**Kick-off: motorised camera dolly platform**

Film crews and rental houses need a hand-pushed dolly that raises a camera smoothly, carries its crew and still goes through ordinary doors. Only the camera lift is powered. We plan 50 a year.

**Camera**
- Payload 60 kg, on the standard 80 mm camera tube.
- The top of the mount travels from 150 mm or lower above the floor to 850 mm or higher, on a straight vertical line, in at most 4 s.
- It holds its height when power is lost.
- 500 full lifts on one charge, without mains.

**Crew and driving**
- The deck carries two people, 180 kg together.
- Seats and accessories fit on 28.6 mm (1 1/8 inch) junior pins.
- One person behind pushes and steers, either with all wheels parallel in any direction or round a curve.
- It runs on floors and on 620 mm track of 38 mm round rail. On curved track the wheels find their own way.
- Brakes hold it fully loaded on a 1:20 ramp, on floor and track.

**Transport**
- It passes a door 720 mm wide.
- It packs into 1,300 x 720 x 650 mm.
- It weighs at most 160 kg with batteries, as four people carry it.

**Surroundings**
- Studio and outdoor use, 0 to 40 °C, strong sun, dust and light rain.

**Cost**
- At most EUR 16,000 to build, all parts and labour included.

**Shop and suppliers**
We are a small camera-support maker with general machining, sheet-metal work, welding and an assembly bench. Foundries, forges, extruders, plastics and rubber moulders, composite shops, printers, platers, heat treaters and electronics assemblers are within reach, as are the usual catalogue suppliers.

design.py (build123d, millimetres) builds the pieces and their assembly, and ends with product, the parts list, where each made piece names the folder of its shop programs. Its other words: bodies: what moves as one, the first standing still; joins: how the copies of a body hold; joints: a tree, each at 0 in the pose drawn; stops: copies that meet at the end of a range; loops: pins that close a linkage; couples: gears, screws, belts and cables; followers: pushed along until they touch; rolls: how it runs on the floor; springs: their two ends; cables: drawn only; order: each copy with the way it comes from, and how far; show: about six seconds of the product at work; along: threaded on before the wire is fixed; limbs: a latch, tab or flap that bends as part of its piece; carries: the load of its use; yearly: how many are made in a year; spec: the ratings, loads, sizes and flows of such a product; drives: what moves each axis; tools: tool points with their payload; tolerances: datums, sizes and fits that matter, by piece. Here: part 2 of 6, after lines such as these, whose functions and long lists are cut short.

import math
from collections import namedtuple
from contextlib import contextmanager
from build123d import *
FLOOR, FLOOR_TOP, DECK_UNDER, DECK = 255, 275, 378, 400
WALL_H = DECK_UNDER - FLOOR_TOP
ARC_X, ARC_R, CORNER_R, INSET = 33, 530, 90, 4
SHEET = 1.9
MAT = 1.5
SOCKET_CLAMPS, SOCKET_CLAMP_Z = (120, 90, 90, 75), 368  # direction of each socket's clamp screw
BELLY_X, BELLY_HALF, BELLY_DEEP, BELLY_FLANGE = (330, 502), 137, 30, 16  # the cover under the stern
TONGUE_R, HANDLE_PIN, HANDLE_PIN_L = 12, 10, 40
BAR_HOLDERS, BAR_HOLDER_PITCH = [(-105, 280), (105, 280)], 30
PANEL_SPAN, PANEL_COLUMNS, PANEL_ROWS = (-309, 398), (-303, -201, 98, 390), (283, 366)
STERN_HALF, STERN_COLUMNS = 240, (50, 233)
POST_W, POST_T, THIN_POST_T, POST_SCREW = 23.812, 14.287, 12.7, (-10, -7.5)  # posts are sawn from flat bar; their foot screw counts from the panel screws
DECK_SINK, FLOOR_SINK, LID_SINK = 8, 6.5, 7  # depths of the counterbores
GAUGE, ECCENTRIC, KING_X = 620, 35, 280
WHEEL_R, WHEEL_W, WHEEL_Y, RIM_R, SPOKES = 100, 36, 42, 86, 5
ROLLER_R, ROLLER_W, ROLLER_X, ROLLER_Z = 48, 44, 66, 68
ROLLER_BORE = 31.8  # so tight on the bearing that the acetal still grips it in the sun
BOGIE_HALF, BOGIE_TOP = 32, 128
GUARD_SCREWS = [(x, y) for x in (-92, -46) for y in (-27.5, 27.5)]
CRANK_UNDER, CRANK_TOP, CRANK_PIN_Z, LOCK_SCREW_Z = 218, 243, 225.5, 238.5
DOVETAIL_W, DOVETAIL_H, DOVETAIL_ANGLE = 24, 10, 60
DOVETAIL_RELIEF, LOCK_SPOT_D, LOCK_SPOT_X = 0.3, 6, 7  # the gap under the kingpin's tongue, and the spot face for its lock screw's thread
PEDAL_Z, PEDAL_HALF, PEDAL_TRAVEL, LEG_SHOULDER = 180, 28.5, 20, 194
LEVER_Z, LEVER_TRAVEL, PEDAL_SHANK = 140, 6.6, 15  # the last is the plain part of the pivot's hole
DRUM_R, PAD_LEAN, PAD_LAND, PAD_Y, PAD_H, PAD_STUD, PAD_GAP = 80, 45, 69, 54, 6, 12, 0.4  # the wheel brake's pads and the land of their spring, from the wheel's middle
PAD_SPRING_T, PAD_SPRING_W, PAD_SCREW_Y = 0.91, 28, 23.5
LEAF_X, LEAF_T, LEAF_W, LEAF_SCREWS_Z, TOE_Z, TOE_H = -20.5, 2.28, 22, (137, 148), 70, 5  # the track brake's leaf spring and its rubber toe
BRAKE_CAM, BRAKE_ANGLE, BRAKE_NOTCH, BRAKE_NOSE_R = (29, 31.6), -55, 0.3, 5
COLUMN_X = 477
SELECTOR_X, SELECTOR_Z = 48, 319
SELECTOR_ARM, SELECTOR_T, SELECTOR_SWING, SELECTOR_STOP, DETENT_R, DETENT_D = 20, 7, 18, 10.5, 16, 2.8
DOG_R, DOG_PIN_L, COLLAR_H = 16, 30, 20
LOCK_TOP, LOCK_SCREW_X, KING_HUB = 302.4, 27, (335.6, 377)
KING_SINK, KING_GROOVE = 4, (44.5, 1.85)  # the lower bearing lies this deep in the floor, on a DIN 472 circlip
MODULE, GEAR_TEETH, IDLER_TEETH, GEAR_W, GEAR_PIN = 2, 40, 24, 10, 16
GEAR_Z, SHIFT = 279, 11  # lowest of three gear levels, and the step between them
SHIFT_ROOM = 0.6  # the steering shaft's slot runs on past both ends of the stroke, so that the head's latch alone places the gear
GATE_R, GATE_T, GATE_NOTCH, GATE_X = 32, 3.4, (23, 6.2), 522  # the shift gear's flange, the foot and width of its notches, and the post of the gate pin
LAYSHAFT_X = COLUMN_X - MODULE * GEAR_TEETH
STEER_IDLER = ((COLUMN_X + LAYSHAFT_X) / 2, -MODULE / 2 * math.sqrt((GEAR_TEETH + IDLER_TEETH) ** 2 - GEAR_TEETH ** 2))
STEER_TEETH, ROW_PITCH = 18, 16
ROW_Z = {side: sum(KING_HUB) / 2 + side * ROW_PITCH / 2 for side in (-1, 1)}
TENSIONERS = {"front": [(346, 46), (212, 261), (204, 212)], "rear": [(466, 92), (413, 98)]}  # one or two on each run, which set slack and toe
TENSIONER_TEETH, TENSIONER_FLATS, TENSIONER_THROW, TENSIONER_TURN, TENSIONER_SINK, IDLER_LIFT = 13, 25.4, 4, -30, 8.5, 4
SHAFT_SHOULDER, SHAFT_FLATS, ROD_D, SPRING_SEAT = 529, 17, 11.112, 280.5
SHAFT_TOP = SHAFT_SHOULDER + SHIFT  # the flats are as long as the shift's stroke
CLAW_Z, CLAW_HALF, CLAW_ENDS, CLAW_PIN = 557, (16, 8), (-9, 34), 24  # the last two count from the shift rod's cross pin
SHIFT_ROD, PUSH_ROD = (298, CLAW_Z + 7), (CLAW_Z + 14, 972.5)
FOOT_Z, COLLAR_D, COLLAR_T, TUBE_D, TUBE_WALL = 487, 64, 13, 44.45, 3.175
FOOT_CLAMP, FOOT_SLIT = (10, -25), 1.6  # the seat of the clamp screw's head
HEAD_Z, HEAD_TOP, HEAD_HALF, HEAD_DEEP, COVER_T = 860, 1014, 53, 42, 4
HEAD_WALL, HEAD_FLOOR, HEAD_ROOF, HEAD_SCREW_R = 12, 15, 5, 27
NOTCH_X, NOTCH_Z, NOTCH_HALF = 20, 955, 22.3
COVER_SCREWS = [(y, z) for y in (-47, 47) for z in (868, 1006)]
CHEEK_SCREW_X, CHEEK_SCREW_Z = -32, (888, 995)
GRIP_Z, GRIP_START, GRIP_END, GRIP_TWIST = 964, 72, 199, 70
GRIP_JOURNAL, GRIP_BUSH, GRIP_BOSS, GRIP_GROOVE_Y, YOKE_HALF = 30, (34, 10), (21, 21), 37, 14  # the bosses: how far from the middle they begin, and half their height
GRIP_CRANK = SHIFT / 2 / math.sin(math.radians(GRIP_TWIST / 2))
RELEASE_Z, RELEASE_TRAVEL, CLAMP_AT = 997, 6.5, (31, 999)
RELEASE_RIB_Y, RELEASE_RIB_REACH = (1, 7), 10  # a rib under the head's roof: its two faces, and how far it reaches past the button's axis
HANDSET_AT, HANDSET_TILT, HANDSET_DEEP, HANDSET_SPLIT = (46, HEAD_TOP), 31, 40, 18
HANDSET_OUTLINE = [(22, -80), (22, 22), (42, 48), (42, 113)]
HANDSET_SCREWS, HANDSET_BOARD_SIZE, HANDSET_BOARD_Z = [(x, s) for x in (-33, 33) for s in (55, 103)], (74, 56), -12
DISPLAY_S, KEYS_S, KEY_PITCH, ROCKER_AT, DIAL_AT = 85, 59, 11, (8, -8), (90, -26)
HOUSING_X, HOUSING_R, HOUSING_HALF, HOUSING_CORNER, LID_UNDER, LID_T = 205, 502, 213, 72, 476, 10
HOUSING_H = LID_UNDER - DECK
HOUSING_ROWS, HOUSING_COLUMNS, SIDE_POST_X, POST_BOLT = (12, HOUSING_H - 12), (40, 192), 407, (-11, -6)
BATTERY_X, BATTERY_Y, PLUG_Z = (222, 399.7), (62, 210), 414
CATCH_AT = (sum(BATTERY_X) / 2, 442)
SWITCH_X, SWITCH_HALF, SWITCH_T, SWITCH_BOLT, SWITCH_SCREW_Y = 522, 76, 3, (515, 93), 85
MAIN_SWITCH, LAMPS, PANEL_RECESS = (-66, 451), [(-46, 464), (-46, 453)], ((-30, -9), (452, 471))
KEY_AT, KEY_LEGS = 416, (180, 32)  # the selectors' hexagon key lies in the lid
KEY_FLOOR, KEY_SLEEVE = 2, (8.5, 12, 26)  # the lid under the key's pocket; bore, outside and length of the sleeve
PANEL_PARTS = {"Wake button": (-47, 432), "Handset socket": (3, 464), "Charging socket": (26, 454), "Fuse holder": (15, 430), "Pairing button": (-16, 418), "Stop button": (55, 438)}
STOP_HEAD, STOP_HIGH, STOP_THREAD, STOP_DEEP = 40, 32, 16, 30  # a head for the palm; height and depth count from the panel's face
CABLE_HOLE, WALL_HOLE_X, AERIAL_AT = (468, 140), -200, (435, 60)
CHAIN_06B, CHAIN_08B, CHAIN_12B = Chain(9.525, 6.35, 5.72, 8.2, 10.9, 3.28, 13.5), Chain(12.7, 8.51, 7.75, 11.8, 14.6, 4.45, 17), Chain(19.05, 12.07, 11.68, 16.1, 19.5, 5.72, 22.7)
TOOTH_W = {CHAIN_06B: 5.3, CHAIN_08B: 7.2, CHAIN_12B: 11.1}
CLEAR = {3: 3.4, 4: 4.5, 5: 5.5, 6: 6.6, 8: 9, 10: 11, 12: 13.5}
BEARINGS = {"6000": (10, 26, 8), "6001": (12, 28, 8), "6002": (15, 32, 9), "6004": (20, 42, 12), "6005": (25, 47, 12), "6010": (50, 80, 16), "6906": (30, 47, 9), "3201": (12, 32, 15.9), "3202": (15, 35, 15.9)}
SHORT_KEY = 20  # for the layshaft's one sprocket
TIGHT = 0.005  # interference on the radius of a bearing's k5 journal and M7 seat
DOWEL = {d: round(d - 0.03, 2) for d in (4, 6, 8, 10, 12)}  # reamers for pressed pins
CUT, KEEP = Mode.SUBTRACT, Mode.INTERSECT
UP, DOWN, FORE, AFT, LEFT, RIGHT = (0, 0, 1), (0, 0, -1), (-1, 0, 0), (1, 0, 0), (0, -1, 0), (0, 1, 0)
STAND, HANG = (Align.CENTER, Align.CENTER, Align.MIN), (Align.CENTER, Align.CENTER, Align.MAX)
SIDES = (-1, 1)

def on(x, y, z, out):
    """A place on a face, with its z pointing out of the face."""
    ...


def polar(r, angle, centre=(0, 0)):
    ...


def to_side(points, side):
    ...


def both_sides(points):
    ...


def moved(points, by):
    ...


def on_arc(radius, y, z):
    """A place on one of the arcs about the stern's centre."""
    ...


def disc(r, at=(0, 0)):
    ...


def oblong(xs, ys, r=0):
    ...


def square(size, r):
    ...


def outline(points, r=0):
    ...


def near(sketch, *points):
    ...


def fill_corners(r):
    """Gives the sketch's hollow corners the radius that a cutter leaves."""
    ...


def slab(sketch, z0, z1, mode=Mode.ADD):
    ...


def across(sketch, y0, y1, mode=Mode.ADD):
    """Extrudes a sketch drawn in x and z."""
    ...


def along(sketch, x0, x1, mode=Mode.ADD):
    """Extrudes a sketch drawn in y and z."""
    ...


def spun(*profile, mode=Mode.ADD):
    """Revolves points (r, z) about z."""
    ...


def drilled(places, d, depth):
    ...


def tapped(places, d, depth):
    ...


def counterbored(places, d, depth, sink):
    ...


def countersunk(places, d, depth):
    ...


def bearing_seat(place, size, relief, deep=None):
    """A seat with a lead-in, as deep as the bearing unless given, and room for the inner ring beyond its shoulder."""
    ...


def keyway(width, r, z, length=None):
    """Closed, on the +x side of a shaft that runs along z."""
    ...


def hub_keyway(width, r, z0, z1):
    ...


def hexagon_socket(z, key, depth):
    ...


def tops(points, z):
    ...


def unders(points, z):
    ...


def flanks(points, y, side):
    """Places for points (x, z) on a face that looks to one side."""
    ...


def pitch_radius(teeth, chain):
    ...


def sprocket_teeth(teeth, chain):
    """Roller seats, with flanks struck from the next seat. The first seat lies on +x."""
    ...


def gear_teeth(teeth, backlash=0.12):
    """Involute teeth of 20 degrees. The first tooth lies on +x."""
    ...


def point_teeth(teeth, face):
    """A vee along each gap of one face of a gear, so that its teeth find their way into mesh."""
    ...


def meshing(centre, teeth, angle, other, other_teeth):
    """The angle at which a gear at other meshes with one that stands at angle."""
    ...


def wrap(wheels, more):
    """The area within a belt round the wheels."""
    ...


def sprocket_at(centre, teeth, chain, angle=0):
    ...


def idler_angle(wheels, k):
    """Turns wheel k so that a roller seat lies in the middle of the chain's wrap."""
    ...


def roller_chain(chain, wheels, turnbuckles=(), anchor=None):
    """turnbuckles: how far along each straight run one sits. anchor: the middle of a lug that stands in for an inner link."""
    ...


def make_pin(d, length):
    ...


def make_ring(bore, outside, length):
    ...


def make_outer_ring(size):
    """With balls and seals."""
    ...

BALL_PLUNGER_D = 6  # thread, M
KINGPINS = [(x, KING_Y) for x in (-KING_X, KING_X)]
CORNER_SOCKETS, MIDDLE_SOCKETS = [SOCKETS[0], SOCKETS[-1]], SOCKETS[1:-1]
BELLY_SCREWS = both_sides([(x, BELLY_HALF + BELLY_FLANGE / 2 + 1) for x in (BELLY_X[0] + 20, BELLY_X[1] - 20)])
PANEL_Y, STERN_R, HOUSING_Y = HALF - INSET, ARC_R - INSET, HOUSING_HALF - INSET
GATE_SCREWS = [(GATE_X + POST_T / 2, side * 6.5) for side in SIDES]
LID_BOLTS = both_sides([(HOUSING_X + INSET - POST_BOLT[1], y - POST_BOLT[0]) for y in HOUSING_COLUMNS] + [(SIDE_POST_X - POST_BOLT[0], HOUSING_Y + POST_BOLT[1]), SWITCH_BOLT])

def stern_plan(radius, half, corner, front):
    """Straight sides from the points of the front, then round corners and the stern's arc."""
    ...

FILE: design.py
def make_selector_post():
    z = SELECTOR_Z - FLOOR_TOP
    with BuildPart() as part:
        slab(oblong((-POST_W / 2, POST_W / 2), (-POST_T, 0)), 0, z + 17)
        drilled(flanks([(0, z)], 0, 1), 10, POST_T)
        drilled(flanks([(0, z + SELECTOR_STOP)], 0, 1), DOWEL[4], POST_T)
        drilled(flanks([(0, z - DETENT_R)], 0, 1), BALL_PLUNGER_D, POST_T)
        tapped(unders([(0, POST_SCREW[1])], 0), 6, 18)
    return part.part


def make_side_panel():
    with BuildPart() as part:
        with BuildSketch():
            add(oblong(PANEL_SPAN, (0.5, WALL_H - 0.5), 1))
            with Locations(*[(x, row - FLOOR_TOP) for x in PANEL_COLUMNS for row in PANEL_ROWS]):
                Circle(CLEAR[4] / 2, mode=CUT)
            with Locations(*[(x + SELECTOR_X, SELECTOR_Z - FLOOR_TOP) for x, _ in KINGPINS]):
                Circle(10.5, mode=CUT)
            with Locations(*[(x, SOCKET_CLAMP_Z - FLOOR_TOP) for x, _ in MIDDLE_SOCKETS]):
                Circle(4.5, mode=CUT)
        extrude(amount=SHEET)
    return part.part


def make_stern_panel():
    angle = math.degrees(math.asin(STERN_HALF / STERN_R))
    with BuildPart() as part:
        with BuildSketch():
            Circle(STERN_R + SHEET)
            Circle(STERN_R, mode=CUT)
            Polygon((0, 0), polar(2 * STERN_R, -angle), polar(2 * STERN_R, angle), align=None, mode=KEEP)
        extrude(amount=WALL_H - 1)
        drilled([Pos(-ARC_X, 0) * on_arc(STERN_R + 3, side * y * (STERN_R + 3) / STERN_R, row - FLOOR_TOP - 0.5) for side in SIDES for y in STERN_COLUMNS for row in PANEL_ROWS], CLEAR[4], 5)
    return part.part


def make_handle():
    """Hangs from its pivot. Swung out, the flat of its tongue lies against the deck."""
    ribs = [p for k in range(6) for z in [-104 + 6 * k] for p in ((13, z), (11.8, z), (11.8, z + 2), (13, z + 2))]
    with BuildPart() as part:
        spun((0, -129), (14, -129), (16, -127), (16, -115), (13, -112), *ribs, (13, TONGUE_R), (0, TONGUE_R))
        for side in SIDES:
            across(oblong((-14, 14), (-24.5, 14)), side * 4.75, side * 14, CUT)
            across(oblong((side * TONGUE_R, side * 30), (-24.5, 30), 6.7), -5, 5, CUT)
        with BuildSketch() as corners:
            Rectangle(28, 14, align=(Align.CENTER, Align.MIN))
            Circle(TONGUE_R + 0.001, mode=CUT)
        across(corners.sketch, -5, 5, CUT)
        drilled([on(0, 5, 0, RIGHT)], HANDLE_PIN + 0.03, 10)
    return part.part


def make_handle_pin():
    with BuildPart() as part:
        add(make_pin(HANDLE_PIN, HANDLE_PIN_L))
        drilled(tops([(0, 0)], HANDLE_PIN_L), 6, 12)
    return part.part


def make_bar_holder():
    """Stows a carrying bar under the chassis."""
    with BuildPart() as part:
        along(outline([(-25, 0), (-25, -42), (-15, -52), (15, -52), (25, -42), (25, 0)]), -25, 25)
        drilled([on(25, 0, -34, AFT)], 26, 50)
        tapped(tops([(s * BAR_HOLDER_PITCH / 2, 0) for s in SIDES], 0), 6, 14)
    return part.part


def make_belly_cover():
    """A folded tray under the steering gearbox; it hangs from z = 0."""
    (front, rear), t, half = BELLY_X, SHEET, BELLY_HALF
    with BuildPart() as part:
        with BuildSketch() as hat:
            with BuildLine():
                side_line = [(half - t / 2, t / 2 - BELLY_DEEP), (half - t / 2, -t / 2), (half + BELLY_FLANGE, -t / 2)]
                FilletPolyline(*[(-y, z) for y, z in side_line[::-1]], *side_line, radius=1.5 * t)
            trace(line_width=t)
        along(hat.sketch, front + 2 * t, rear - 2 * t)
        with BuildSketch() as ends:
            with BuildLine():
                FilletPolyline(*[(x, z) for x, zs in ((front + t / 2, (-0.5, t / 2 - BELLY_DEEP)), (rear - t / 2, (t / 2 - BELLY_DEEP, -0.5))) for z in zs], radius=1.5 * t)
            trace(line_width=t)
        across(ends.sketch, 2 * t - half, half - 2 * t)
        drilled(tops(BELLY_SCREWS, 0), CLEAR[4], t)
    return part.part


# ---------------------------------------------------------------- Wheel units

def dovetail(play=0):
    low, lean = CRANK_TOP - DOVETAIL_H, DOVETAIL_H / math.tan(math.radians(DOVETAIL_ANGLE))
    half = DOVETAIL_W / 2 - play
    return outline([(-half, low), (half, low), (half - lean, CRANK_TOP), (lean - half, CRANK_TOP)])


def make_crank():
    """About the kingpin; the leg hangs at +y."""
    with BuildPart() as part:
        with BuildSketch() as plan:
            add(oblong((-20, 20), (-24, ECCENTRIC)))
            add(disc(20, (0, ECCENTRIC)))
            fillet(near(plan, (-20, -24), (20, -24)), 5)
        slab(plan.sketch, CRANK_UNDER, CRANK_TOP)
        across(dovetail(), -25, ECCENTRIC, CUT)
        drilled(tops([(0, ECCENTRIC)], CRANK_TOP), 25, CRANK_TOP - CRANK_UNDER)
        drilled([on(20, 0, LOCK_SCREW_Z, AFT)], CLEAR[5], 40)
        drilled([on(20, ECCENTRIC, CRANK_PIN_Z, AFT)], DOWEL[6], 40)
    return part.part


def make_leg():
    with BuildPart() as part:
        spun((0, 86), (12, 86), (12.48, 86.5), (12.48, LEG_SHOULDER), (20, LEG_SHOULDER), (20, CRANK_UNDER), (12.52, CRANK_UNDER), (12.52, CRANK_TOP - 0.7), (12, CRANK_TOP - 0.2), (0, CRANK_TOP - 0.2))
        drilled([on(0, 13, WHEEL_R, RIGHT)], 18, 26)
        drilled([on(0, 13, PEDAL_Z, RIGHT)], 8, 26)
        drilled([on(0, 13, PEDAL_Z, RIGHT)], 8.2, PEDAL_SHANK)
        drilled([on(0, 13, LEVER_Z, RIGHT)], DOWEL[8], 26)
        drilled([on(13, 0, CRANK_PIN_Z, AFT)], DOWEL[6], 26)
    return part.part


def make_bogie():
    rollers = [(s * ROLLER_X, ROLLER_Z) for s in SIDES]
    with BuildPart() as part:
        with BuildSketch() as side_view:
            add(wrap([(rollers[0], 14), (rollers[1], 14), ((18, BOGIE_TOP - 6), 6), ((-92, BOGIE_TOP - 6), 6)], 0))
            add(outline([(-42, 40), (42, 40), (24, 86), (-24, 86)], 9), mode=CUT)
        across(side_view.sketch, -BOGIE_HALF, BOGIE_HALF)
        for end in SIDES:
            slab(oblong((end * 17, end * 120), (-ROLLER_W / 2 - 1, ROLLER_W / 2 + 1), 6.7), 40, BOGIE_TOP, CUT)
        drilled(tops([(0, 0)], BOGIE_TOP), 25, 50)
        drilled(flanks([(0, WHEEL_R)], BOGIE_HALF, 1), 18, 2 * BOGIE_HALF)
        drilled(flanks(rollers, BOGIE_HALF, 1), DOWEL[12], 2 * BOGIE_HALF)
        tapped(tops(GUARD_SCREWS, BOGIE_TOP), 4, 10)
    return part.part


def make_roller_guard():
    with BuildPart() as part:
        slab(oblong((-98, -40), (-BOGIE_HALF, BOGIE_HALF), 4), 0, 4.76)
        drilled(tops(GUARD_SCREWS, 4.76), CLEAR[4], 4.76)
    return part.part


def make_track_roller():
    """Grooved for round rail of 38 mm."""
    half, seat = ROLLER_W / 2, BEARINGS["3201"][2] / 2
    with BuildPart() as part:
        with BuildSketch(Plane.XZ):
            Polygon((13, -half + 5), (36, -half + 5), (41, -half), (ROLLER_R, -half), (ROLLER_R, half), (41, half), (36, half - 5), (ROLLER_BORE / 2, half - 5), (ROLLER_BORE / 2, -seat), (13, -seat), align=None)
            with Locations((59, 0)):
                Circle(23, mode=CUT)
        revolve()
    return part.part


def make_wheel_axle():
    end = WHEEL_Y + WHEEL_W - 0.2
    half = [(0, end), (7, end), (7.5 + TIGHT, end - 0.5), (7.5 + TIGHT, WHEEL_Y), (8.5, WHEEL_Y), (9.02, WHEEL_Y - 0.5)]
    with BuildPart() as part:
        spun(*half, *to_side(half, -1)[::-1])
        tapped([on(0, 0, end, UP), on(0, 0, -end, DOWN)], 8, 17)
    return part.part


RIM_SECTION = [(RIM_R, 0), (RIM_R, 14), (RIM_R - 2, 14), (RIM_R - 2, WHEEL_W - 14), (RIM_R, WHEEL_W - 14), (RIM_R, WHEEL_W)]  # the groove keys the tyre


def make_wheel_hub():
    """z runs outward. The brake works on the inside of the rim."""
    reach, step = 77, 360 / SPOKES
    with BuildPart() as part:
        spun((0, 0), (23, 0), (23, 23), (DRUM_R, 23), (DRUM_R, 0), *RIM_SECTION, (0, WHEEL_W))
        with BuildSketch() as window:
            apex = polar(10.5 / math.sin(math.radians(step / 2)), step / 2)
            Polygon(apex, polar(120, 0, apex), polar(120, step, apex), align=None)
            Circle(reach, mode=KEEP)
            fillet(near(window, apex), 11)
            fillet(near(window, (reach, 10), polar(reach, step - 8)), 7)
            add(oblong((28, reach), (-5, 5), 4.99))
        with BuildSketch() as windows:
            with PolarLocations(0, SPOKES):
                add(window.sketch)
        slab(windows.sketch, 23, WHEEL_W, CUT)
        bearing_seat(on(0, 0, WHEEL_W, UP), "6002", WHEEL_W)
        bearing_seat(on(0, 0, 0, DOWN), "6002", 0)
    return part.part


def make_tyre():
    with BuildPart() as part:
        with BuildSketch() as section:
            Polygon(*RIM_SECTION, (WHEEL_R - 0.6, WHEEL_W), (WHEEL_R, WHEEL_W / 2 + 4), (WHEEL_R, WHEEL_W / 2 - 4), (WHEEL_R - 0.6, 0), align=None)
            fillet(near(section, (WHEEL_R, 0), (WHEEL_R, WHEEL_W)), 4)
        revolve(Plane.XZ * section.sketch, Axis.Z)
    return part.part


def make_end_cap():
    with BuildPart() as part:
        spun((0, 0), (10, 0), (10, 0.8), (15, 0.8), (15, 4.5), (13.5, 6), (0, 6))
        countersunk(tops([(0, 0)], 6), 8, 6)
    return part.part


def make_brake_pedal():
    """A fork on the leg, whose back stops against the leg's shoulder both ways. The lever's nose rides up the cam and drops into its notch."""
    pivot, top, (low, high) = (0, PEDAL_Z), LEG_SHOULDER - PEDAL_Z, BRAKE_CAM
    heel, foot, crest, end = (polar(r, BRAKE_ANGLE + a, pivot) for r, a in ((low, -5), (low, 3), (high, 15), (high, 36)))
    back = [polar(s, 180 + PEDAL_TRAVEL, polar(top, 90 + PEDAL_TRAVEL, pivot)) for s in (3, 19)]
    with BuildPart() as part:
        with BuildSketch() as side_view:
            with BuildLine():
                Polyline(end, (58, 184), (109, 208), (108, 213), (24, LEG_SHOULDER), (3, LEG_SHOULDER), *back, (-12, 172), heel)
                RadiusArc(heel, foot, -low)
                Line(foot, crest)
                RadiusArc(crest, end, -high)
            make_face()
            fillet(near(side_view, foot, end, (-12, 172)), 7)
            fillet(near(side_view, back[1]), 2)
            add(disc(7, polar(high - BRAKE_NOTCH + 7, BRAKE_ANGLE + PEDAL_TRAVEL, pivot)), mode=CUT)
        across(side_view.sketch, -PEDAL_HALF, PEDAL_HALF)
        with BuildSketch() as plan:
            Polygon((-30, -PEDAL_HALF), (55, -PEDAL_HALF), (108.5, -21), (108.5, 21), (55, PEDAL_HALF), (-30, PEDAL_HALF), align=None)
            fillet(near(plan, (108.5, -21), (108.5, 21)), 8)
            add(oblong((-50, 22), (-12.5, 12.5), 6.7), mode=CUT)
        slab(plan.sketch, 130, 220, KEEP)
        drilled(flanks([pivot], PEDAL_HALF, 1), 8.2, 2 * PEDAL_HALF)
    return part.part


PAD_SEAT = Pos(0, 0, WHEEL_R) * Rot(0, -PAD_LEAN, 0) * Pos(0, 0, PAD_LAND)
PAD_SCREWS = [(0, s * PAD_SCREW_Y) for s in SIDES]


def make_brake_lever():
    """Lifts two sprung pads into the rims and bends the leaf against a roller's groove. Its weight takes the brake off."""
    pivot, nose = (0, LEVER_Z), polar(BRAKE_CAM[0] + BRAKE_NOSE_R, BRAKE_ANGLE, (0, PEDAL_Z))
    land = [(polar(s, PAD_LEAN, polar(PAD_LAND - 2, 90 + PAD_LEAN, (0, WHEEL_R))), 2) for s in (13, -10)]
    with BuildPart() as part:
        across(wrap([*land, ((-42, LEVER_Z - 9), -7), ((-27, LEVER_Z + 1), 9), (pivot, 9), ((14, LEVER_Z + 1), 7), (nose, BRAKE_NOSE_R), ((7.3, LEVER_Z + 14.5), -7), ((-20, LEVER_Z + 3), 11)], 0), -PEDAL_HALF, PEDAL_HALF)
        slab(oblong((-14.5, 14), (-12.5, 12.5), 6.7), 120, 170, CUT)
        slab(oblong((-80, LEAF_X), (-18, 18), 6.7), 120, 170, CUT)
        drilled(flanks([pivot], PEDAL_HALF, 1), 8.1, 2 * PEDAL_HALF)
        tapped([PAD_SEAT * at for at in tops(PAD_SCREWS, 0)], 4, 8.5)
        drilled([on(LEAF_X, 0, z, FORE) for z in LEAF_SCREWS_Z], 5, 10)
    return part.part


def make_pad_spring():
    """Lies across the lever. Each end is bent 2 mm when the pedal is down and presses its pad with about 120 N; the pads' nuts take up wear"""
    with BuildPart() as part:
        with BuildSketch():
            add(oblong((-PAD_SPRING_W / 2, PAD_SPRING_W / 2), (-PAD_Y - 8, PAD_Y + 8), 8))
            with Locations(*PAD_SCREWS):
                Circle(CLEAR[4] / 2, mode=CUT)
            with GridLocations(0, 2 * PAD_Y, 1, 2):
                Circle(CLEAR[5] / 2, mode=CUT)
        extrude(amount=PAD_SPRING_T)
    return part.part


def make_brake_leaf():
    """About the toe. Bent 4.6 mm when the pedal is down, it presses with about 200 N, and follows the toe's wear"""
    screws = [(z - TOE_Z, 0) for z in LEAF_SCREWS_Z]
    with BuildPart() as part:
        with BuildSketch():
            add(oblong((-8, screws[1][0] + 6), (-LEAF_W / 2, LEAF_W / 2), 3))
            Circle(CLEAR[4] / 2, mode=CUT)
            with Locations(*screws):
                Circle(CLEAR[5] / 2, mode=CUT)
        extrude(amount=LEAF_T)
    return part.part


# ---------------------------------------------------------------- Steering

IDLER_ANGLE = meshing((COLUMN_X, 0), GEAR_TEETH, 0, STEER_IDLER, IDLER_TEETH)
LAYSHAFT_GEARS = [(GEAR_Z, meshing(STEER_IDLER, IDLER_TEETH, IDLER_ANGLE, (LAYSHAFT_X, 0), GEAR_TEETH)), (GEAR_Z + 2 * SHIFT, 180 / GEAR_TEETH)]
SHIFT_PIN_Z = GEAR_Z + SHIFT + GEAR_PIN
GATE_Z = GEAR_Z + 3 * SHIFT + (GATE_T + SHIFT) / 2
DRIVE_SPROCKETS_Z = [z + TOOTH_W[CHAIN_06B] / 2 - ROW_PITCH for z in ROW_Z.values()]
TENSIONER_TOP = ROW_Z[-1] - BEARINGS["6000"][2] / 2 - IDLER_LIFT
SHORT_KEY_Z = DRIVE_SPROCKETS_Z[0] + ROW_PITCH / 2


def make_kingpin():
    """Only its flange bears on the crank."""
    low, shoulder, top = CRANK_TOP - DOVETAIL_H + DOVETAIL_RELIEF, FLOOR + KING_SINK, DECK_UNDER + BEARINGS["6001"][2]
    clip = shoulder + BEARINGS["6004"][2]
    with BuildPart() as part:
        spun((0, low), (22, low), (22, FLOOR - 1), (13, FLOOR - 1), (13, shoulder), (10 + TIGHT, shoulder), (10 + TIGHT, clip), (9.5, clip), (9.5, clip + 1.3), (10, clip + 1.3), (10, KING_HUB[0]),
             (6.98, KING_HUB[0]), (6.98, KING_HUB[1]), (6 + TIGHT, KING_HUB[1]), (6 + TIGHT, top - 0.5), (5.5, top), (0, top))
        with BuildSketch() as beside:
            add(oblong((-23, 23), (low, CRANK_TOP)))
            add(dovetail(0.04), mode=CUT)
        across(beside.sketch, -23, 23, CUT)
        with BuildSketch() as flats:
            Circle(11)
            Rectangle(14.95, 14.95, mode=CUT)
        slab(flats.sketch, LOCK_TOP - 2, KING_HUB[0], CUT)
        drilled([on(15, 0, LOCK_SCREW_Z, AFT)], 5, 30)
        drilled([on(15, 0, LOCK_SCREW_Z, AFT)], LOCK_SPOT_D, 15 - LOCK_SPOT_X)
    return part.part


def make_lock_bar():
    """Takes the dog pin when the wheel is fixed, at either gauge"""
    high = LOCK_TOP - FLOOR_TOP
    with BuildPart() as part:
        slab(oblong((-34, 34), (-15, 15), 6), 0, high)
        drilled(tops([(0, 0)], high), 21, high)
        drilled(tops([(s * DOG_R, 0) for s in SIDES], high), 8.1, high)
        counterbored(tops([(s * LOCK_SCREW_X, 0) for s in SIDES], high), 5, high, 7)
    return part.part


def make_dog_collar():
    """Slides on the kingpin's square"""
    half = [(0, COLLAR_H / 2), (31, COLLAR_H / 2), (31, 4.2), (23, 4.2)]
    with BuildPart() as part:
        spun(*half, *to_side(half, -1)[::-1])
        slab(square(15, 0), -COLLAR_H / 2, COLLAR_H / 2, CUT)
        drilled(tops([(DOG_R, 0)], COLLAR_H / 2), DOWEL[8], COLLAR_H)
    return part.part


def make_kingpin_sprocket():
    """Turned over, it serves the upper row"""
    half, wide = (KING_HUB[1] - KING_HUB[0]) / 2 - 0.05, TOOTH_W[CHAIN_06B]
    with BuildPart() as part:
        Cylinder(21.5, 2 * half)
        slab(sprocket_teeth(STEER_TEETH, CHAIN_06B), -(ROW_PITCH + wide) / 2, -(ROW_PITCH - wide) / 2)
        drilled(tops([(0, 0)], half), 16, 2 * half)
        drilled(tops([(DOG_R, 0)], half), 8.1, 2 * half)
    return part.part


def make_selector():
    """z runs outward from the inner face of its post. Takes a 6 mm hexagon key."""
    clip, end = POST_T + 0.7, POST_T + 3.9
    with BuildPart() as part:
        with BuildSketch() as arm:
            add(wrap([((0, 0), DETENT_R + 3.5), ((SELECTOR_ARM, 0), 6.5)], 0))
            for side in SIDES:  # slots for the stop pin
                SlotArc(CenterArc((0, 0), SELECTOR_STOP, side * 90 - SELECTOR_SWING, 2 * SELECTOR_SWING, mode=Mode.PRIVATE), 4.04, mode=CUT)
        slab(arm.sketch, -SELECTOR_T, 0)
        spun((0, 0), (4.98, 0), (4.98, clip), (4.5, clip), (4.5, clip + 1.15), (4.98, clip + 1.15), (4.98, end), (0, end))
        hexagon_socket(end, 6, 6)
        drilled(tops([(SELECTOR_ARM, 0)], 0), DOWEL[8], SELECTOR_T)
        drilled(tops([polar(DETENT_R, side * 90 + k * SELECTOR_SWING) for side in SIDES for k in (-1, 0, 1)], 0), DETENT_D, SELECTOR_T)
    return part.part


def make_steering_shaft():
    """Hollow for the shift rod, slotted for its pin. The two flats at its top drive the column, at either gauge"""
    foot, seat = FLOOR_TOP - BEARINGS["6004"][2], DECK_UNDER + BEARINGS["6005"][2]
    with BuildPart() as part:
        spun((6.35, foot), (9.5, foot), (10 + TIGHT, foot + 0.5), (10 + TIGHT, FLOOR_TOP), (12.46, FLOOR_TOP), (12.46, DECK_UNDER - 6), (15, DECK_UNDER - 6), (15, DECK_UNDER),
             (12.5 + TIGHT, DECK_UNDER), (12.5 + TIGHT, seat), (12.48, seat), (12.48, SHAFT_SHOULDER - 0.5), (12, SHAFT_SHOULDER), (12, SHAFT_TOP - 0.5), (11.5, SHAFT_TOP), (6.35, SHAFT_TOP))
        along(oblong((-3.03, 3.03), (SHIFT_PIN_Z - SHIFT_ROOM - 3.03, SHIFT_PIN_Z + SHIFT + SHIFT_ROOM + 3.03), 3.02), -13, 13, CUT)
        keyway(8, 12.5, DRIVE_SPROCKETS_Z[1])
        for side in SIDES:
            along(oblong((-13, 13), (SHAFT_SHOULDER, SHAFT_TOP)), side * (SHAFT_FLATS / 2 - 0.02), side * 13, CUT)
        drilled([on(13, 0, SPRING_SEAT - 2, AFT)], DOWEL[4], 26)
    return part.part


def make_layshaft():
    wide, seat = BEARINGS["6004"][2], 10 + TIGHT
    with BuildPart() as part:
        spun((0, FLOOR_TOP - wide), (9.5, FLOOR_TOP - wide), (seat, FLOOR_TOP - wide + 0.5), (seat, FLOOR_TOP), (12.46, FLOOR_TOP), (12.46, DECK_UNDER), (seat, DECK_UNDER),
             (seat, DECK_UNDER + wide - 0.5), (9.5, DECK_UNDER + wide), (0, DECK_UNDER + wide))
        drilled([Rot(0, 0, angle) * on(13, 0, z + GEAR_PIN, AFT) for z, angle in LAYSHAFT_GEARS], DOWEL[6], 26)
        keyway(8, 12.5, SHORT_KEY_Z, SHORT_KEY)
    return part.part

def gear_on_hub():
    slab(gear_teeth(GEAR_TEETH), 0, GEAR_W)
    point_teeth(GEAR_TEETH, on(0, 0, 0, DOWN))
    slab(disc(20), 0, 2 * SHIFT)
    drilled([on(20, 0, GEAR_PIN, AFT)], DOWEL[6], 40)


def make_steering_gear():
    with BuildPart() as part:
        gear_on_hub()
        Hole(12.5)
    return part.part


def make_shift_gear():
    """Its flange passes the gate pin at two notches only, so the gear shifts with the wheels straight ahead or straight back"""
    foot, wide = GATE_NOTCH
    with BuildPart() as part:
        gear_on_hub()
        point_teeth(GEAR_TEETH, on(0, 0, GEAR_W, UP))
        with BuildSketch() as flange:
            Circle(GATE_R)
            for side in SIDES:
                add(oblong((side * foot, side * 2 * GATE_R), (-wide / 2, wide / 2), 2.5), mode=CUT)
        slab(flange.sketch, 2 * SHIFT, 2 * SHIFT + GATE_T)
        Hole(12.5)
    return part.part


def make_gate_post():
    with BuildPart() as part:
        slab(oblong((0, POST_T), (-POST_W / 2, POST_W / 2)), 0, 53)
        drilled([on(POST_T, 0, GATE_Z - FLOOR_TOP, AFT)], DOWEL[6], POST_T)
        tapped(unders(moved(GATE_SCREWS, (-GATE_X, 0)), 0), 6, 18)
    return part.part


def make_idler_gear():
    """Two levels wide"""
    lift = GEAR_Z - FLOOR_TOP
    top = lift + SHIFT + GEAR_W - 0.1
    with BuildPart() as part:
        slab(gear_teeth(IDLER_TEETH), lift, top)
        point_teeth(IDLER_TEETH, on(0, 0, top, UP))
        slab(disc(11), 0.05, lift)
        Hole(7)
    return part.part


def make_steering_sprocket():
    with BuildPart() as part:
        Cylinder(21.5, ROW_PITCH, align=STAND)
        slab(sprocket_teeth(STEER_TEETH, CHAIN_06B), ROW_PITCH - TOOTH_W[CHAIN_06B], ROW_PITCH)
        Hole(12.5)
        hub_keyway(8, 12.5, 0, ROW_PITCH)
        drilled([on(21.5, 0, 7, AFT)], 5, 12)
    return part.part


def make_tensioner():
    """An eccentric post for an idler sprocket. A spanner turns it from the side, and a screw from under the floor locks it"""
    high = TENSIONER_TOP - FLOOR_TOP
    with BuildPart() as part:
        with BuildSketch():
            RegularPolygon(TENSIONER_FLATS / 2, 6, major_radius=False)
        extrude(amount=high)
        tapped(unders([(0, 0)], 0), 8, 21)
        tapped(tops([(-TENSIONER_THROW, 0)], high), 10, 25)
    return part.part


def make_idler_sprocket():
    """With the outer ring and the balls of its bearing"""
    half, (_, outside, width) = TOOTH_W[CHAIN_06B] / 2, BEARINGS["6000"]
    with BuildPart() as part:
        slab(sprocket_teeth(TENSIONER_TEETH, CHAIN_06B), -half, half)
        Cylinder(14.5, width)
        Hole(outside / 2 - 0.5)
        add(Pos(0, 0, -width / 2) * make_outer_ring("6000"))
    return part.part


def steering_wheels(end):
    """Anticlockwise from the driving sprocket. One chain serves both front kingpins; the rear chain is that of the right side"""
    (*lead, inside, outside), r = TENSIONERS[end], pitch_radius(TENSIONER_TEETH, CHAIN_06B)
    shaft, kingpin = (sprocket_at(at, STEER_TEETH, CHAIN_06B) for at in (((LAYSHAFT_X, 0), KINGPINS[0]) if end == "front" else ((COLUMN_X, 0), KINGPINS[1])))
    right = [*[(at, -r) for at in lead], (inside, r), kingpin, (outside, -r)]
    left = [((x, -y), *more) for (x, y), *more in right[::-1]] if end == "front" else []
    wheels = [shaft, *right, *left]
    return [wheel if len(wheel) > 2 else (*wheel, TENSIONER_TEETH, idler_angle(wheels, k)) for k, wheel in enumerate(wheels)]


def make_front_chain():
    return roller_chain(CHAIN_06B, steering_wheels("front"))


def make_rear_chain():
    return roller_chain(CHAIN_06B, steering_wheels("rear"))


def make_shift_rod():
    """Pinned to the gear. Its upper cross pin lies in the claw; with the column off, a spring holds it up for the claw to find"""
    foot, top = SHIFT_ROD
    with BuildPart() as part:
        Cylinder(ROD_D / 2, top - foot, align=STAND)
        drilled([on(6, 0, z - foot, AFT) for z in (SHIFT_PIN_Z, CLAW_Z)], DOWEL[6], 12)
    return part.part


def make_push_rod():
    foot, top = PUSH_ROD
    with BuildPart() as part:
        Cylinder(ROD_D / 2, top - foot, align=STAND)
        drilled([on(6, 0, z - foot, AFT) for z in (CLAW_Z + CLAW_PIN, YOKE_Z)], DOWEL[6], 12)
    return part.part


def make_rod_claw():
    """Pushes and pulls the shift rod by its cross pin, and lets go of it with a quarter turn of the column"""
    (wide, deep), (foot, top), gap = CLAW_HALF, CLAW_ENDS, ROD_D / 2 + 0.1
    with BuildPart() as part:
        with BuildSketch() as side_view:
            add(oblong((-wide, wide), CLAW_ENDS, 2))
            add(oblong((-gap, gap), (2 * foot, 11), 3), mode=CUT)
            add(oblong((-13.2, 13.2), (-3.05, 3.05), 3), mode=CUT)
            chamfer(near(side_view, *[(side * gap, z) for side in SIDES for z in (foot, -3.05, 3.05)]), 0.8)
        across(side_view.sketch, -deep, deep)
        drilled(tops([(0, 0)], top), 11.2, CLAW_Z + top - PUSH_ROD[0])
        drilled([on(wide, 0, CLAW_PIN, AFT)], DOWEL[6], 2 * wide)
    return part.part


# ---------------------------------------------------------------- Column, head and handset

SPIGOT_R, SPIGOT_H = TUBE_D / 2 - TUBE_WALL - 0.05, 45  # glued into the tube
HEAD_SCREWS = [polar(HEAD_SCREW_R, 45 + 90 * k) for k in range(4)]
HEAD_FACE, HEAD_INSIDE = COVER_T - HEAD_DEEP, HEAD_HALF - HEAD_WALL
HEAD_CAVITY = (HEAD_FLOOR, HEAD_TOP - HEAD_Z - HEAD_ROOF)
YOKE_Z, RELEASE_STOP, CRANK_PIN_OUT = GRIP_Z - SHIFT / 2, -HEAD_INSIDE - 4, 9
PLUG_FACE, CAVITY_BACK, BAR_END = HEAD_FACE + 12, NOTCH_X - 2.5, GRIP_BOSS[0] + 0.3
HANDSET = Location(Plane((HANDSET_AT[0], 0, HANDSET_AT[1]), x_dir=RIGHT, z_dir=(math.cos(math.radians(HANDSET_TILT)), 0, math.sin(math.radians(HANDSET_TILT)))))
HANDSET_BOARD_S = sum(s for _, s in HANDSET_SCREWS) / 4
HANDSET_TAIL, DIAL_SCREW_Z, HANDSET_AERIAL_S = (0, -68), 4, 103  # the fifth screw, the dial's set screw and the aerial


def make_column_foot():
    """The shaft's flats drive it by the slot. The collar is slit, and cut free of the spigot on that side, so that one screw clamps it."""
    r, top, deep, (seat, y) = COLLAR_D / 2, COLLAR_T + SPIGOT_H, SHAFT_SHOULDER - FOOT_Z, FOOT_CLAMP
    with BuildPart() as part:
        spun((13, 0), (r - 1, 0), (r, 1), (r, COLLAR_T - 1), (r - 1, COLLAR_T), (SPIGOT_R, COLLAR_T), (SPIGOT_R, top - 1), (SPIGOT_R - 1, top), (8, top), (8, deep), (12.5, deep), (12.5, 0.5))
        slab(oblong((-SHAFT_FLATS / 2, SHAFT_FLATS / 2), (-14.5, 14.5), 5), deep, top, CUT)
        drilled([Rot(0, 0, 90 * k) * on(r, 0, COLLAR_T / 2, AFT) for k in range(3)], 4.5, 22)
        counterbored([on(r, y, COLLAR_T / 2, AFT)], 6, r, r - seat)
        drilled([on(0, y, COLLAR_T / 2, AFT)], 6, r)
        slab(oblong((-r, r), (-r, 0)), COLLAR_T, COLLAR_T + FOOT_SLIT, CUT)
        slab(oblong((-FOOT_SLIT / 2, FOOT_SLIT / 2), (-r, 0)), 0, COLLAR_T, CUT)
    return part.part


def make_column_tube():
    return make_ring(TUBE_D - 2 * TUBE_WALL, TUBE_D, HEAD_Z - FOOT_Z - 2 * COLLAR_T)


def make_column_collar():
    with BuildPart() as part:
        spun((5.6, 0), (COLLAR_D / 2, 0), (COLLAR_D / 2, -COLLAR_T), (SPIGOT_R, -COLLAR_T), (SPIGOT_R, 1 - COLLAR_T - SPIGOT_H), (SPIGOT_R - 1, -COLLAR_T - SPIGOT_H), (5.6, -COLLAR_T - SPIGOT_H))
        countersunk(unders(HEAD_SCREWS, -COLLAR_T), 4, COLLAR_T)
        drilled([Rot(0, 0, 90 * k) * on(COLLAR_D / 2, 0, -COLLAR_T / 2, AFT) for k in range(4)], 4.5, 28)
    return part.part


def head_outline():
    return oblong((-HEAD_HALF, HEAD_HALF), (0, HEAD_TOP - HEAD_Z), 6)


def make_head():
    grip, release = GRIP_Z - HEAD_Z, RELEASE_Z - HEAD_Z
    with BuildPart() as part:
        along(head_outline(), HEAD_FACE, HEAD_DEEP)
        chamfer(part.faces().sort_by(Axis.X)[-1].edges(), 2.5)
        along(oblong((-HEAD_INSIDE, HEAD_INSIDE), HEAD_CAVITY, 7), HEAD_FACE, PLUG_FACE + 0.1, CUT)
        with BuildSketch() as cavity:  # two bosses carry the bars and guide the yoke between them
            add(oblong((-GRIP_BOSS[0], GRIP_BOSS[0]), HEAD_CAVITY))
            for zs in ((HEAD_CAVITY[0], grip - GRIP_BOSS[1]), (grip + GRIP_BOSS[1], HEAD_CAVITY[1])):
                add(oblong((-HEAD_INSIDE, HEAD_INSIDE), zs, 7))
        along(cavity.sketch, HEAD_FACE, CAVITY_BACK, CUT)
        with BuildSketch() as rib:  # carries the release button's collar beside the yoke's tongue
            add(oblong(RELEASE_RIB_Y, (release - RELEASE_RIB_REACH, HEAD_CAVITY[1])))
            add(oblong((-GRIP_BOSS[0], GRIP_BOSS[0]), (HEAD_CAVITY[1], HEAD_TOP - HEAD_Z)))
            fill_corners(6.7)
        along(rib.sketch, -RELEASE_RIB_REACH, CAVITY_BACK)
        along(oblong((-NOTCH_HALF, NOTCH_HALF), (NOTCH_Z - HEAD_Z, 200), 5), NOTCH_X, HEAD_DEEP, CUT)
        drilled([on(0, HEAD_HALF, grip, RIGHT)], GRIP_BUSH[0], 2 * HEAD_HALF)
        drilled([on(0, -HEAD_HALF, release, LEFT)], 12, HEAD_HALF + RELEASE_RIB_Y[1] + 1)
        drilled([on(0, HEAD_HALF, release, RIGHT)], 8.1, HEAD_WALL)  # guides the button's tail
        drilled(tops([(0, RELEASE_STOP)], HEAD_TOP - HEAD_Z), 4, HEAD_TOP - RELEASE_Z)
        drilled([on(CLAMP_AT[0], HEAD_HALF, CLAMP_AT[1] - HEAD_Z, RIGHT)], 6, HEAD_HALF)
        drilled(unders([(0, 0)], 0), 12.5, HEAD_FLOOR)
        tapped(unders(HEAD_SCREWS, 0), 4, 10)
        tapped([on(HEAD_FACE, y, z - HEAD_Z, FORE) for y, z in COVER_SCREWS], 4, 10)
        drilled([on(PLUG_FACE + 0.1, side * GRIP_GROOVE_Y, grip, FORE) for side in SIDES], 5, 14)
        countersunk([p for side in SIDES for p in flanks([(CHEEK_SCREW_X, z - HEAD_Z) for z in CHEEK_SCREW_Z], side * HEAD_HALF, side)], 4, HEAD_WALL)
    return part.part


def make_head_cover():
    low, high = HEAD_CAVITY
    with BuildPart() as part:
        along(head_outline(), -HEAD_DEEP, HEAD_FACE)
        chamfer(part.faces().sort_by(Axis.X)[0].edges(), 1)
        along(oblong((0.1 - HEAD_INSIDE, HEAD_INSIDE - 0.1), (low + 0.1, high - 0.1), 7), HEAD_FACE, PLUG_FACE)  # the plug guides the yoke
        countersunk([on(-HEAD_DEEP, y, z - HEAD_Z, FORE) for y, z in COVER_SCREWS], 4, COVER_T)
        tapped([p for side in SIDES for p in flanks([(CHEEK_SCREW_X, z - HEAD_Z) for z in CHEEK_SCREW_Z], side * HEAD_INSIDE, side)], 4, 11)
    return part.part


def make_grip_bar():
    """z counts from the middle of the head. It lies in two bushes, a set screw runs in the groove between them, and the right bar carries the crank pin"""
    r, (near_side, far_side) = GRIP_JOURNAL / 2 - 0.02, (GRIP_GROOVE_Y + s * 2.6 for s in SIDES)
    with BuildPart() as part:
        spun((0, BAR_END), (r - 0.5, BAR_END), (r, BAR_END + 0.5), (r, near_side), (r - 2, near_side), (r - 2, far_side), (r, far_side), (r, HEAD_HALF + 0.1),
             (25, HEAD_HALF + 0.1), (25, 62), (17, GRIP_START), (12, GRIP_START), (12, GRIP_END), (0, GRIP_END))
        tapped(tops([(0, 0)], GRIP_END), 8, 17)
        drilled(unders([(GRIP_CRANK, 0)], BAR_END), DOWEL[6], 20 - CRANK_PIN_OUT)
    return part.part


def make_grip():
    long = GRIP_END - GRIP_START
    ribs = [p for k in range(19) for z in [4 + 6 * k] for p in ((17, z + 1), (15.8, z + 2.2), (17, z + 3.4))]
    with BuildPart() as part:
        spun((11.7, 0), (17, 0), *ribs, (17, long - 3), (15, long), (11.7, long))
    return part.part


def make_shift_yoke():
    """Slides between the head's bosses, its back wall and the cover. The crank pin runs in its slot, the release button's collar lies above or below its tooth, and its tongue stops under the head's roof"""
    notch, half, xs = RELEASE_Z - YOKE_Z, GRIP_BOSS[0] - 0.2, (PLUG_FACE + 0.2, CAVITY_BACK - 0.2)
    top = HEAD_TOP - HEAD_ROOF - SHIFT - YOKE_Z
    with BuildPart() as part:
        across(oblong(xs, (-YOKE_HALF, YOKE_HALF), 2), -half, half)
        chamfer(part.edges().group_by(Axis.Y)[0] + part.edges().group_by(Axis.Y)[-1], 1)
        with BuildSketch() as tongue:
            Polygon((-17, 0), (11, 0), (11, YOKE_HALF), (-3.3, YOKE_HALF), (-3.3, top), (-17, top), (-17, YOKE_HALF), (-22, YOKE_HALF), (-22, 0), align=None)
            fillet(near(tongue, (-3.3, YOKE_HALF), (-17, YOKE_HALF)), 3.5)
            with Locations((0, notch), (0, notch - SHIFT)):
                Circle(6.1, mode=CUT)
        across(tongue.sketch, -11, -6)
        across(oblong((-GRIP_CRANK - 4, GRIP_CRANK + 4), (-3.03, 3.03), 3), BAR_END - CRANK_PIN_OUT - 0.5, half, CUT)
        drilled(unders([(0, 0)], -YOKE_HALF), 11.2, 2 * YOKE_HALF)
        drilled([on(xs[0], 0, 0, FORE)], DOWEL[6], xs[1] - xs[0])
    return part.part


def make_release_button():
    """z runs across the head."""
    paddle, stop = -HEAD_HALF - RELEASE_TRAVEL, RELEASE_STOP + 2
    with BuildPart() as part:
        spun((0, paddle - 11), (13, paddle - 11), (15, paddle - 9), (15, paddle), (5.98, paddle), (5.98, stop - RELEASE_TRAVEL - 4), (4.5, stop - RELEASE_TRAVEL - 4), (4.5, stop), (5.98, stop),
             (5.98, -24), (3, -24), (3, -11.2), (5.98, -11.2), (5.98, 20), (4, 20), (4, HEAD_HALF - RELEASE_TRAVEL), (0, HEAD_HALF - RELEASE_TRAVEL))
        for side in SIDES:
            slab(oblong((-16, 16), (side * 6, side * 16)), paddle - 11, paddle, CUT)
    return part.part


def make_clamp_knob():
    with BuildPart() as part:
        spun((0, -32), (3, -32), (3, 0), (7, 0), (7, 3), (11, 4), (11, 13), (10, 14), (4, 14), (4, 11), (0, 11))
    return part.part


def handset_plan(less=0):
    with BuildSketch() as sketch:
        add(outline(HANDSET_OUTLINE + [(-x, s) for x, s in HANDSET_OUTLINE[::-1]], 11))
        if less:
            offset(amount=-less)
    return sketch.sketch


def handset_body(z0, z1):
    """x runs across, y up the face and z out of it. The back is stepped to sit in the head's notch."""
    with BuildPart() as seat:
        along(oblong((-HEAD_HALF, HEAD_HALF), (HEAD_Z, HEAD_TOP + 0.2)), -HEAD_DEEP, HEAD_DEEP + 0.2)
        along(oblong((-NOTCH_HALF + 0.1, NOTCH_HALF - 0.1), (NOTCH_Z, HEAD_TOP + 20), 5.5), NOTCH_X, 2 * HEAD_DEEP, CUT)
    with BuildPart() as part:
        slab(handset_plan(), -HANDSET_DEEP, 0)
        fillet(part.edges().group_by(Axis.Z)[0] + part.edges().group_by(Axis.Z)[-1], 5)
        add(HANDSET.inverse() * seat.part, mode=CUT)
        slab(square(300, 0), z0, z1, KEEP)
    return part.part


def make_handset_face():
    with BuildPart() as part:
        add(handset_body(-HANDSET_SPLIT, 0))
        slab(handset_plan(3), -HANDSET_SPLIT, -3, CUT)
        for screws, end in ((HANDSET_SCREWS, HANDSET_BOARD_Z + 1.6), ([HANDSET_TAIL], -HANDSET_SPLIT)):  # bosses
            for at in screws:
                slab(disc(3.6, at), end, -3)
            drilled(unders(screws, end), 2.3, -1.5 - end)
        slab(oblong((-25, 25), (DISPLAY_S - 16, DISPLAY_S + 16), 2), -3, 0, CUT)
        drilled(tops([(k * KEY_PITCH, KEYS_S) for k in range(-2, 3)], 0), 8.5, 3)
        slab(oblong((-6.5, 6.5), (ROCKER_AT[0] - 23, ROCKER_AT[0] + 23), 1), -3, 0, CUT)
        along(oblong((HANDSET_BOARD_S - 6.5, HANDSET_BOARD_S + 6.5), (-30, HANDSET_BOARD_Z + 2), 2), -50, -38, CUT)  # for a USB-C plug
    return part.part


def make_handset_back():
    with BuildPart() as part:
        add(handset_body(-HANDSET_DEEP, -HANDSET_SPLIT))
        with BuildSketch() as room:
            add(handset_plan(3))
            add(oblong((-50, 50), (34, 120)), mode=KEEP)
        slab(room.sketch, 3 - HANDSET_DEEP, -HANDSET_SPLIT, CUT)
        slab(oblong((-19, 19), (-60, -52), 3), 9 - HANDSET_DEEP, -HANDSET_SPLIT, CUT)  # ends above the step
        for at in HANDSET_SCREWS:
            slab(disc(4.8, at), 3 - HANDSET_DEEP, HANDSET_BOARD_Z)
        for screws, seat in ((HANDSET_SCREWS, HANDSET_BOARD_Z - 4), ([HANDSET_TAIL], -HANDSET_SPLIT - 4)):
            drilled(unders(screws, -HANDSET_DEEP), 3.3, HANDSET_DEEP)
            drilled(unders(screws, -HANDSET_DEEP), 6.2, HANDSET_DEEP + seat)
        drilled([on(HANDSET_OUTLINE[-1][0], *DIAL_AT, AFT)], 7.3, 4)
    return part.part


def make_handset_board():
    with BuildPart() as part:
        slab(oblong(*[(-size / 2, size / 2) for size in HANDSET_BOARD_SIZE], 4), 0, 1.6)
        drilled(tops(moved(HANDSET_SCREWS, (0, -HANDSET_BOARD_S)), 1.6), 3.2, 1.6)
    return part.part


def make_display():
    with BuildPart() as part:
        Box(56, 37, 3, align=HANG)
        slab(oblong((-24.7, 24.7), (-15.7, 15.7), 2), 0, 2)
    return part.part


def make_keypad():
    with BuildPart() as part:
        Box(56, 12, 3, align=HANG)
        with GridLocations(KEY_PITCH, 0, 5, 1):
            Cylinder(4, 4.5, align=STAND)
    return part.part


def make_rocker_case():
    """About the rocker's pivot."""
    with BuildPart() as part:
        slab(oblong((-9, 9), (-26, 26)), -9, 5)
        slab(oblong((-6.1, 6.1), (-23, 23)), -7, 5, CUT)
        drilled([on(9, 0, 0, AFT)], 4.06, 18)
    return part.part


def make_rocker():
    with BuildPart() as part:
        with BuildSketch() as side_view:
            Polygon((-20, -3), (20, -3), (18, 18), (-18, 18), align=None)
            with Locations((0, 40)):
                Circle(28, mode=CUT)
        along(side_view.sketch, -6, 6)
        along(disc(2), -8.5, 8.5)
    return part.part


def make_encoder_case():
    """z = 0 is the inside of the wall."""
    with BuildPart() as part:
        Box(12, 12, 6, align=HANG)
        Cylinder(3.5, 6.5, align=STAND)
        drilled(tops([(0, 0)], 6.5), 6.02, 10)
    return part.part


def make_encoder_shaft():
    with BuildPart() as part:
        slab(disc(2.98), -3.5, 14)
    return part.part


def make_speed_dial():
    with BuildPart() as part:
        spun((3, 0), (15, 0), (16, 1), (16, 9), (14, 11), (0, 11), (0, 8.5), (3, 8.5))
        drilled(tops([polar(10, 45 * k) for k in range(8)], 11), 3.5, 2)
        drilled([on(16, 0, DIAL_SCREW_Z, AFT)], 3, 14)
    return part.part


def make_box(x, y, z):
    with BuildPart() as part:
        Box(x, y, z, align=STAND)
    return part.part


# ---------------------------------------------------------------- Battery housing and electrics

PANEL_R, BEND_R, BEND_FLAT = HOUSING_R - INSET, HOUSING_CORNER - INSET, 3  # a short flat lies between the two rolled bends
BEND_X = ARC_X + math.sqrt((PANEL_R - BEND_R) ** 2 + BEND_FLAT ** 2 - (HOUSING_Y - BEND_R) ** 2)
BEND_END = math.degrees(math.atan2(HOUSING_Y - BEND_R, BEND_X - ARC_X) - math.atan2(BEND_FLAT, PANEL_R - BEND_R))
PANEL_END = math.degrees(math.asin(SWITCH_HALF / PANEL_R))
BATTERY_WALL, BATTERY_FACE, BATTERY_FLOOR, BATTERY_H = 4, 8, 6.5, HOUSING_H - 0.5  # walls
BATTERY_HALF, BATTERY_LID_T, BATTERY_LID_END = (BATTERY_X[1] - BATTERY_X[0]) / 2, 3.04, BATTERY_Y[1] - 3
BATTERY_RIM = BATTERY_H - BATTERY_LID_T
BATTERY_SCREWS = [(side * (BATTERY_HALF - 4.2), y) for side in SIDES for y in (BATTERY_Y[0] + 4.2, BATTERY_LID_END - 4.5)]
CAM_Y, CAM_T, CAM_REACH = 194, 3.04, 37.5


def lid_mat_plan(less=0):
    with BuildSketch() as sketch:
        add(stern_plan(HOUSING_R - 18, HOUSING_HALF - 18, HOUSING_CORNER - 18, [(225, HOUSING_HALF - 18)]))
        add(oblong((0, 600), (45, 300)), mode=KEEP)
        add(oblong((505, 600), (0, 300)), mode=CUT)
        fillet(near(sketch, (225, 45), (225, HOUSING_HALF), (505, 45)), 14)
        if less:
            offset(amount=-less)
    return sketch.sketch


def make_housing_lid():
    with BuildPart() as part:
        extrude(stern_plan(HOUSING_R, HOUSING_HALF, HOUSING_CORNER, [(HOUSING_X, HOUSING_HALF)]), amount=LID_T)
        chamfer(part.edges().group_by(Axis.Z)[-1], INSET)
        for side in SIDES:
            slab(lid_mat_plan() if side > 0 else lid_mat_plan().mirror(Plane.XZ), LID_T - MAT, LID_T, CUT)
            slab(oblong((CATCH_AT[0] - 26, CATCH_AT[0] + 26), (side * (CAM_Y - 4), side * (CAM_Y + CAM_T + 0.2)), 3.5), 0, 5, CUT)  # for the catch
        counterbored(tops(LID_BOLTS, LID_T), 5, LID_T, LID_SINK)
        drilled(tops([(COLUMN_X, 0)], LID_T), 28, LID_T)
        slab(oblong((KEY_AT - KEY_LEGS[0] - 2, KEY_AT), (-3.7, 3.7), 3.69), LID_T - 6.2, LID_T, CUT)
        slab(oblong((KEY_AT - 12, KEY_AT + 12), (-14, 14), 11), KEY_FLOOR, LID_T, CUT)
        drilled(tops([(KEY_AT, 0)], KEY_FLOOR), KEY_SLEEVE[1] + 0.1, KEY_FLOOR)
        slab(Pos(*AERIAL_AT) * oblong((-32, 32), (-7, 7), 6.7), 0, LID_T, CUT)  # the radio's window under the mat
    return part.part


def make_key_sleeve():
    """Blind, and sealed into the lid from below, so that no water gets past the key into the housing"""
    bore, outside, long = KEY_SLEEVE
    with BuildPart() as part:
        spun((0, -long), (outside / 2, -long), (outside / 2, -2), (9, -2), (9, 0), (outside / 2, 0), (outside / 2, KEY_FLOOR), (0, KEY_FLOOR))
        drilled(tops([(0, 0)], KEY_FLOOR), bore, long - 1)
    return part.part


def make_hexagon_key():
    """About the corner of its legs' axes."""
    long, short = (leg - 3 for leg in KEY_LEGS)
    with BuildPart() as part:
        with BuildLine(Plane.XZ):
            FilletPolyline((-long, 0), (0, 0), (0, -short), radius=7)
        with BuildSketch(Plane.YZ.offset(-long)):
            RegularPolygon(3, 6, major_radius=False)
        sweep()
    return part.part


def make_lid_mat():
    with BuildPart() as part:
        extrude(lid_mat_plan(0.3), amount=MAT)
    return part.part


def make_housing_post():
    with BuildPart() as part:
        slab(oblong((7 - POST_W, 7), (-THIN_POST_T, 0)), 0, HOUSING_H)
        drilled(flanks([(0, z) for z in HOUSING_ROWS], 0, 1), 4, THIN_POST_T)
        drilled(tops([POST_BOLT], HOUSING_H), CLEAR[5], HOUSING_H)
    return part.part


def make_housing_front():
    with BuildPart() as part:
        with BuildSketch():
            add(oblong((-HOUSING_Y, HOUSING_Y), (0.5, HOUSING_H - 0.5), 1))
            with Locations(*[(side * y, z) for side in SIDES for y in HOUSING_COLUMNS for z in HOUSING_ROWS]):
                Circle(CLEAR[4] / 2, mode=CUT)
        extrude(amount=SHEET)
    return part.part


def make_housing_corner():
    """Of the right side; turned over, it serves the left."""
    centre, start = (BEND_X, HOUSING_Y - BEND_R), BATTERY_X[1] + 0.5
    with BuildPart() as part:
        with BuildSketch(Plane.XY.offset(0.5)):
            with BuildLine():
                for t in (0, SHEET):
                    Line((start, HOUSING_Y + t), (BEND_X, HOUSING_Y + t))
                    RadiusArc((BEND_X, HOUSING_Y + t), polar(BEND_R + t, BEND_END, centre), BEND_R + t)
                    Line(polar(BEND_R + t, BEND_END, centre), polar(PANEL_R + t, BEND_END, (ARC_X, 0)))
                    RadiusArc(polar(PANEL_R + t, BEND_END, (ARC_X, 0)), polar(PANEL_R + t, PANEL_END, (ARC_X, 0)), PANEL_R + t)
                Line((start, HOUSING_Y), (start, HOUSING_Y + SHEET))
                Line(*[polar(PANEL_R + t, PANEL_END, (ARC_X, 0)) for t in (0, SHEET)])
            make_face()
        extrude(amount=HOUSING_H - 1)
        drilled(flanks([(SIDE_POST_X, z) for z in HOUSING_ROWS], HOUSING_Y + 3, 1), CLEAR[4], 5)
        drilled([on_arc(PANEL_R, SWITCH_SCREW_Y, z) * Pos(0, 0, 3) for z in HOUSING_ROWS], CLEAR[4], 5)
    return part.part


def make_switch_panel():
    with BuildPart() as part:
        with BuildSketch():
            add(disc(PANEL_R, (ARC_X, 0)))
            add(oblong((509, 600), (-100, 100)), mode=KEEP)
            add(oblong((SWITCH_X, 600), (-SWITCH_HALF, SWITCH_HALF)), mode=CUT)
            add(oblong((400, SWITCH_X - SWITCH_T), (-SWITCH_HALF - 2, SWITCH_HALF + 2)), mode=CUT)
        extrude(amount=HOUSING_H)
        drilled(tops(both_sides([SWITCH_BOLT]), HOUSING_H), CLEAR[5], HOUSING_H)
        drilled([on_arc(PANEL_R, side * SWITCH_SCREW_Y, z) for side in SIDES for z in HOUSING_ROWS], 4, 20)
        drilled([on(SWITCH_X, y, z - DECK, AFT) for y, z in PANEL_PARTS.values()], 12.2, SWITCH_T)
        y, z = PANEL_PARTS["Stop button"]
        drilled([on(SWITCH_X, y, z - DECK, AFT)], STOP_THREAD + 0.2, SWITCH_T)
        drilled([on(SWITCH_X, y, z - DECK, AFT) for y, z in LAMPS], 6.5, SWITCH_T)
        y, z = MAIN_SWITCH
        along(oblong((y - 6.5, y + 6.5), (z - DECK - 9.6, z - DECK + 9.6), 1.9), SWITCH_X - SWITCH_T, SWITCH_X, CUT)
        along(Pos(0, -DECK) * oblong(*PANEL_RECESS, 1.9), SWITCH_X - SWITCH_T / 2, SWITCH_X, CUT)
    return part.part


def make_main_switch():
    with BuildPart() as part:
        slab(oblong((-9.6, 9.6), (-6.5, 6.5), 1.9), -14, 0)
        slab(oblong((-10.5, 10.5), (-7.5, 7.5), 1), 0, 2)
        across(outline([(-8.3, 2), (8.3, 2), (8.3, 5), (0, 3), (-8.3, 3)]), -5, 5)
    return part.part


def make_lamp():
    with BuildPart() as part:
        spun((0, -12), (3.25, -12), (3.25, -4), (3.29, -3), (3.29, 0), (4, 0), (4, 1), (2.5, 1.5), (1.5, 3), (0, 3))
    return part.part
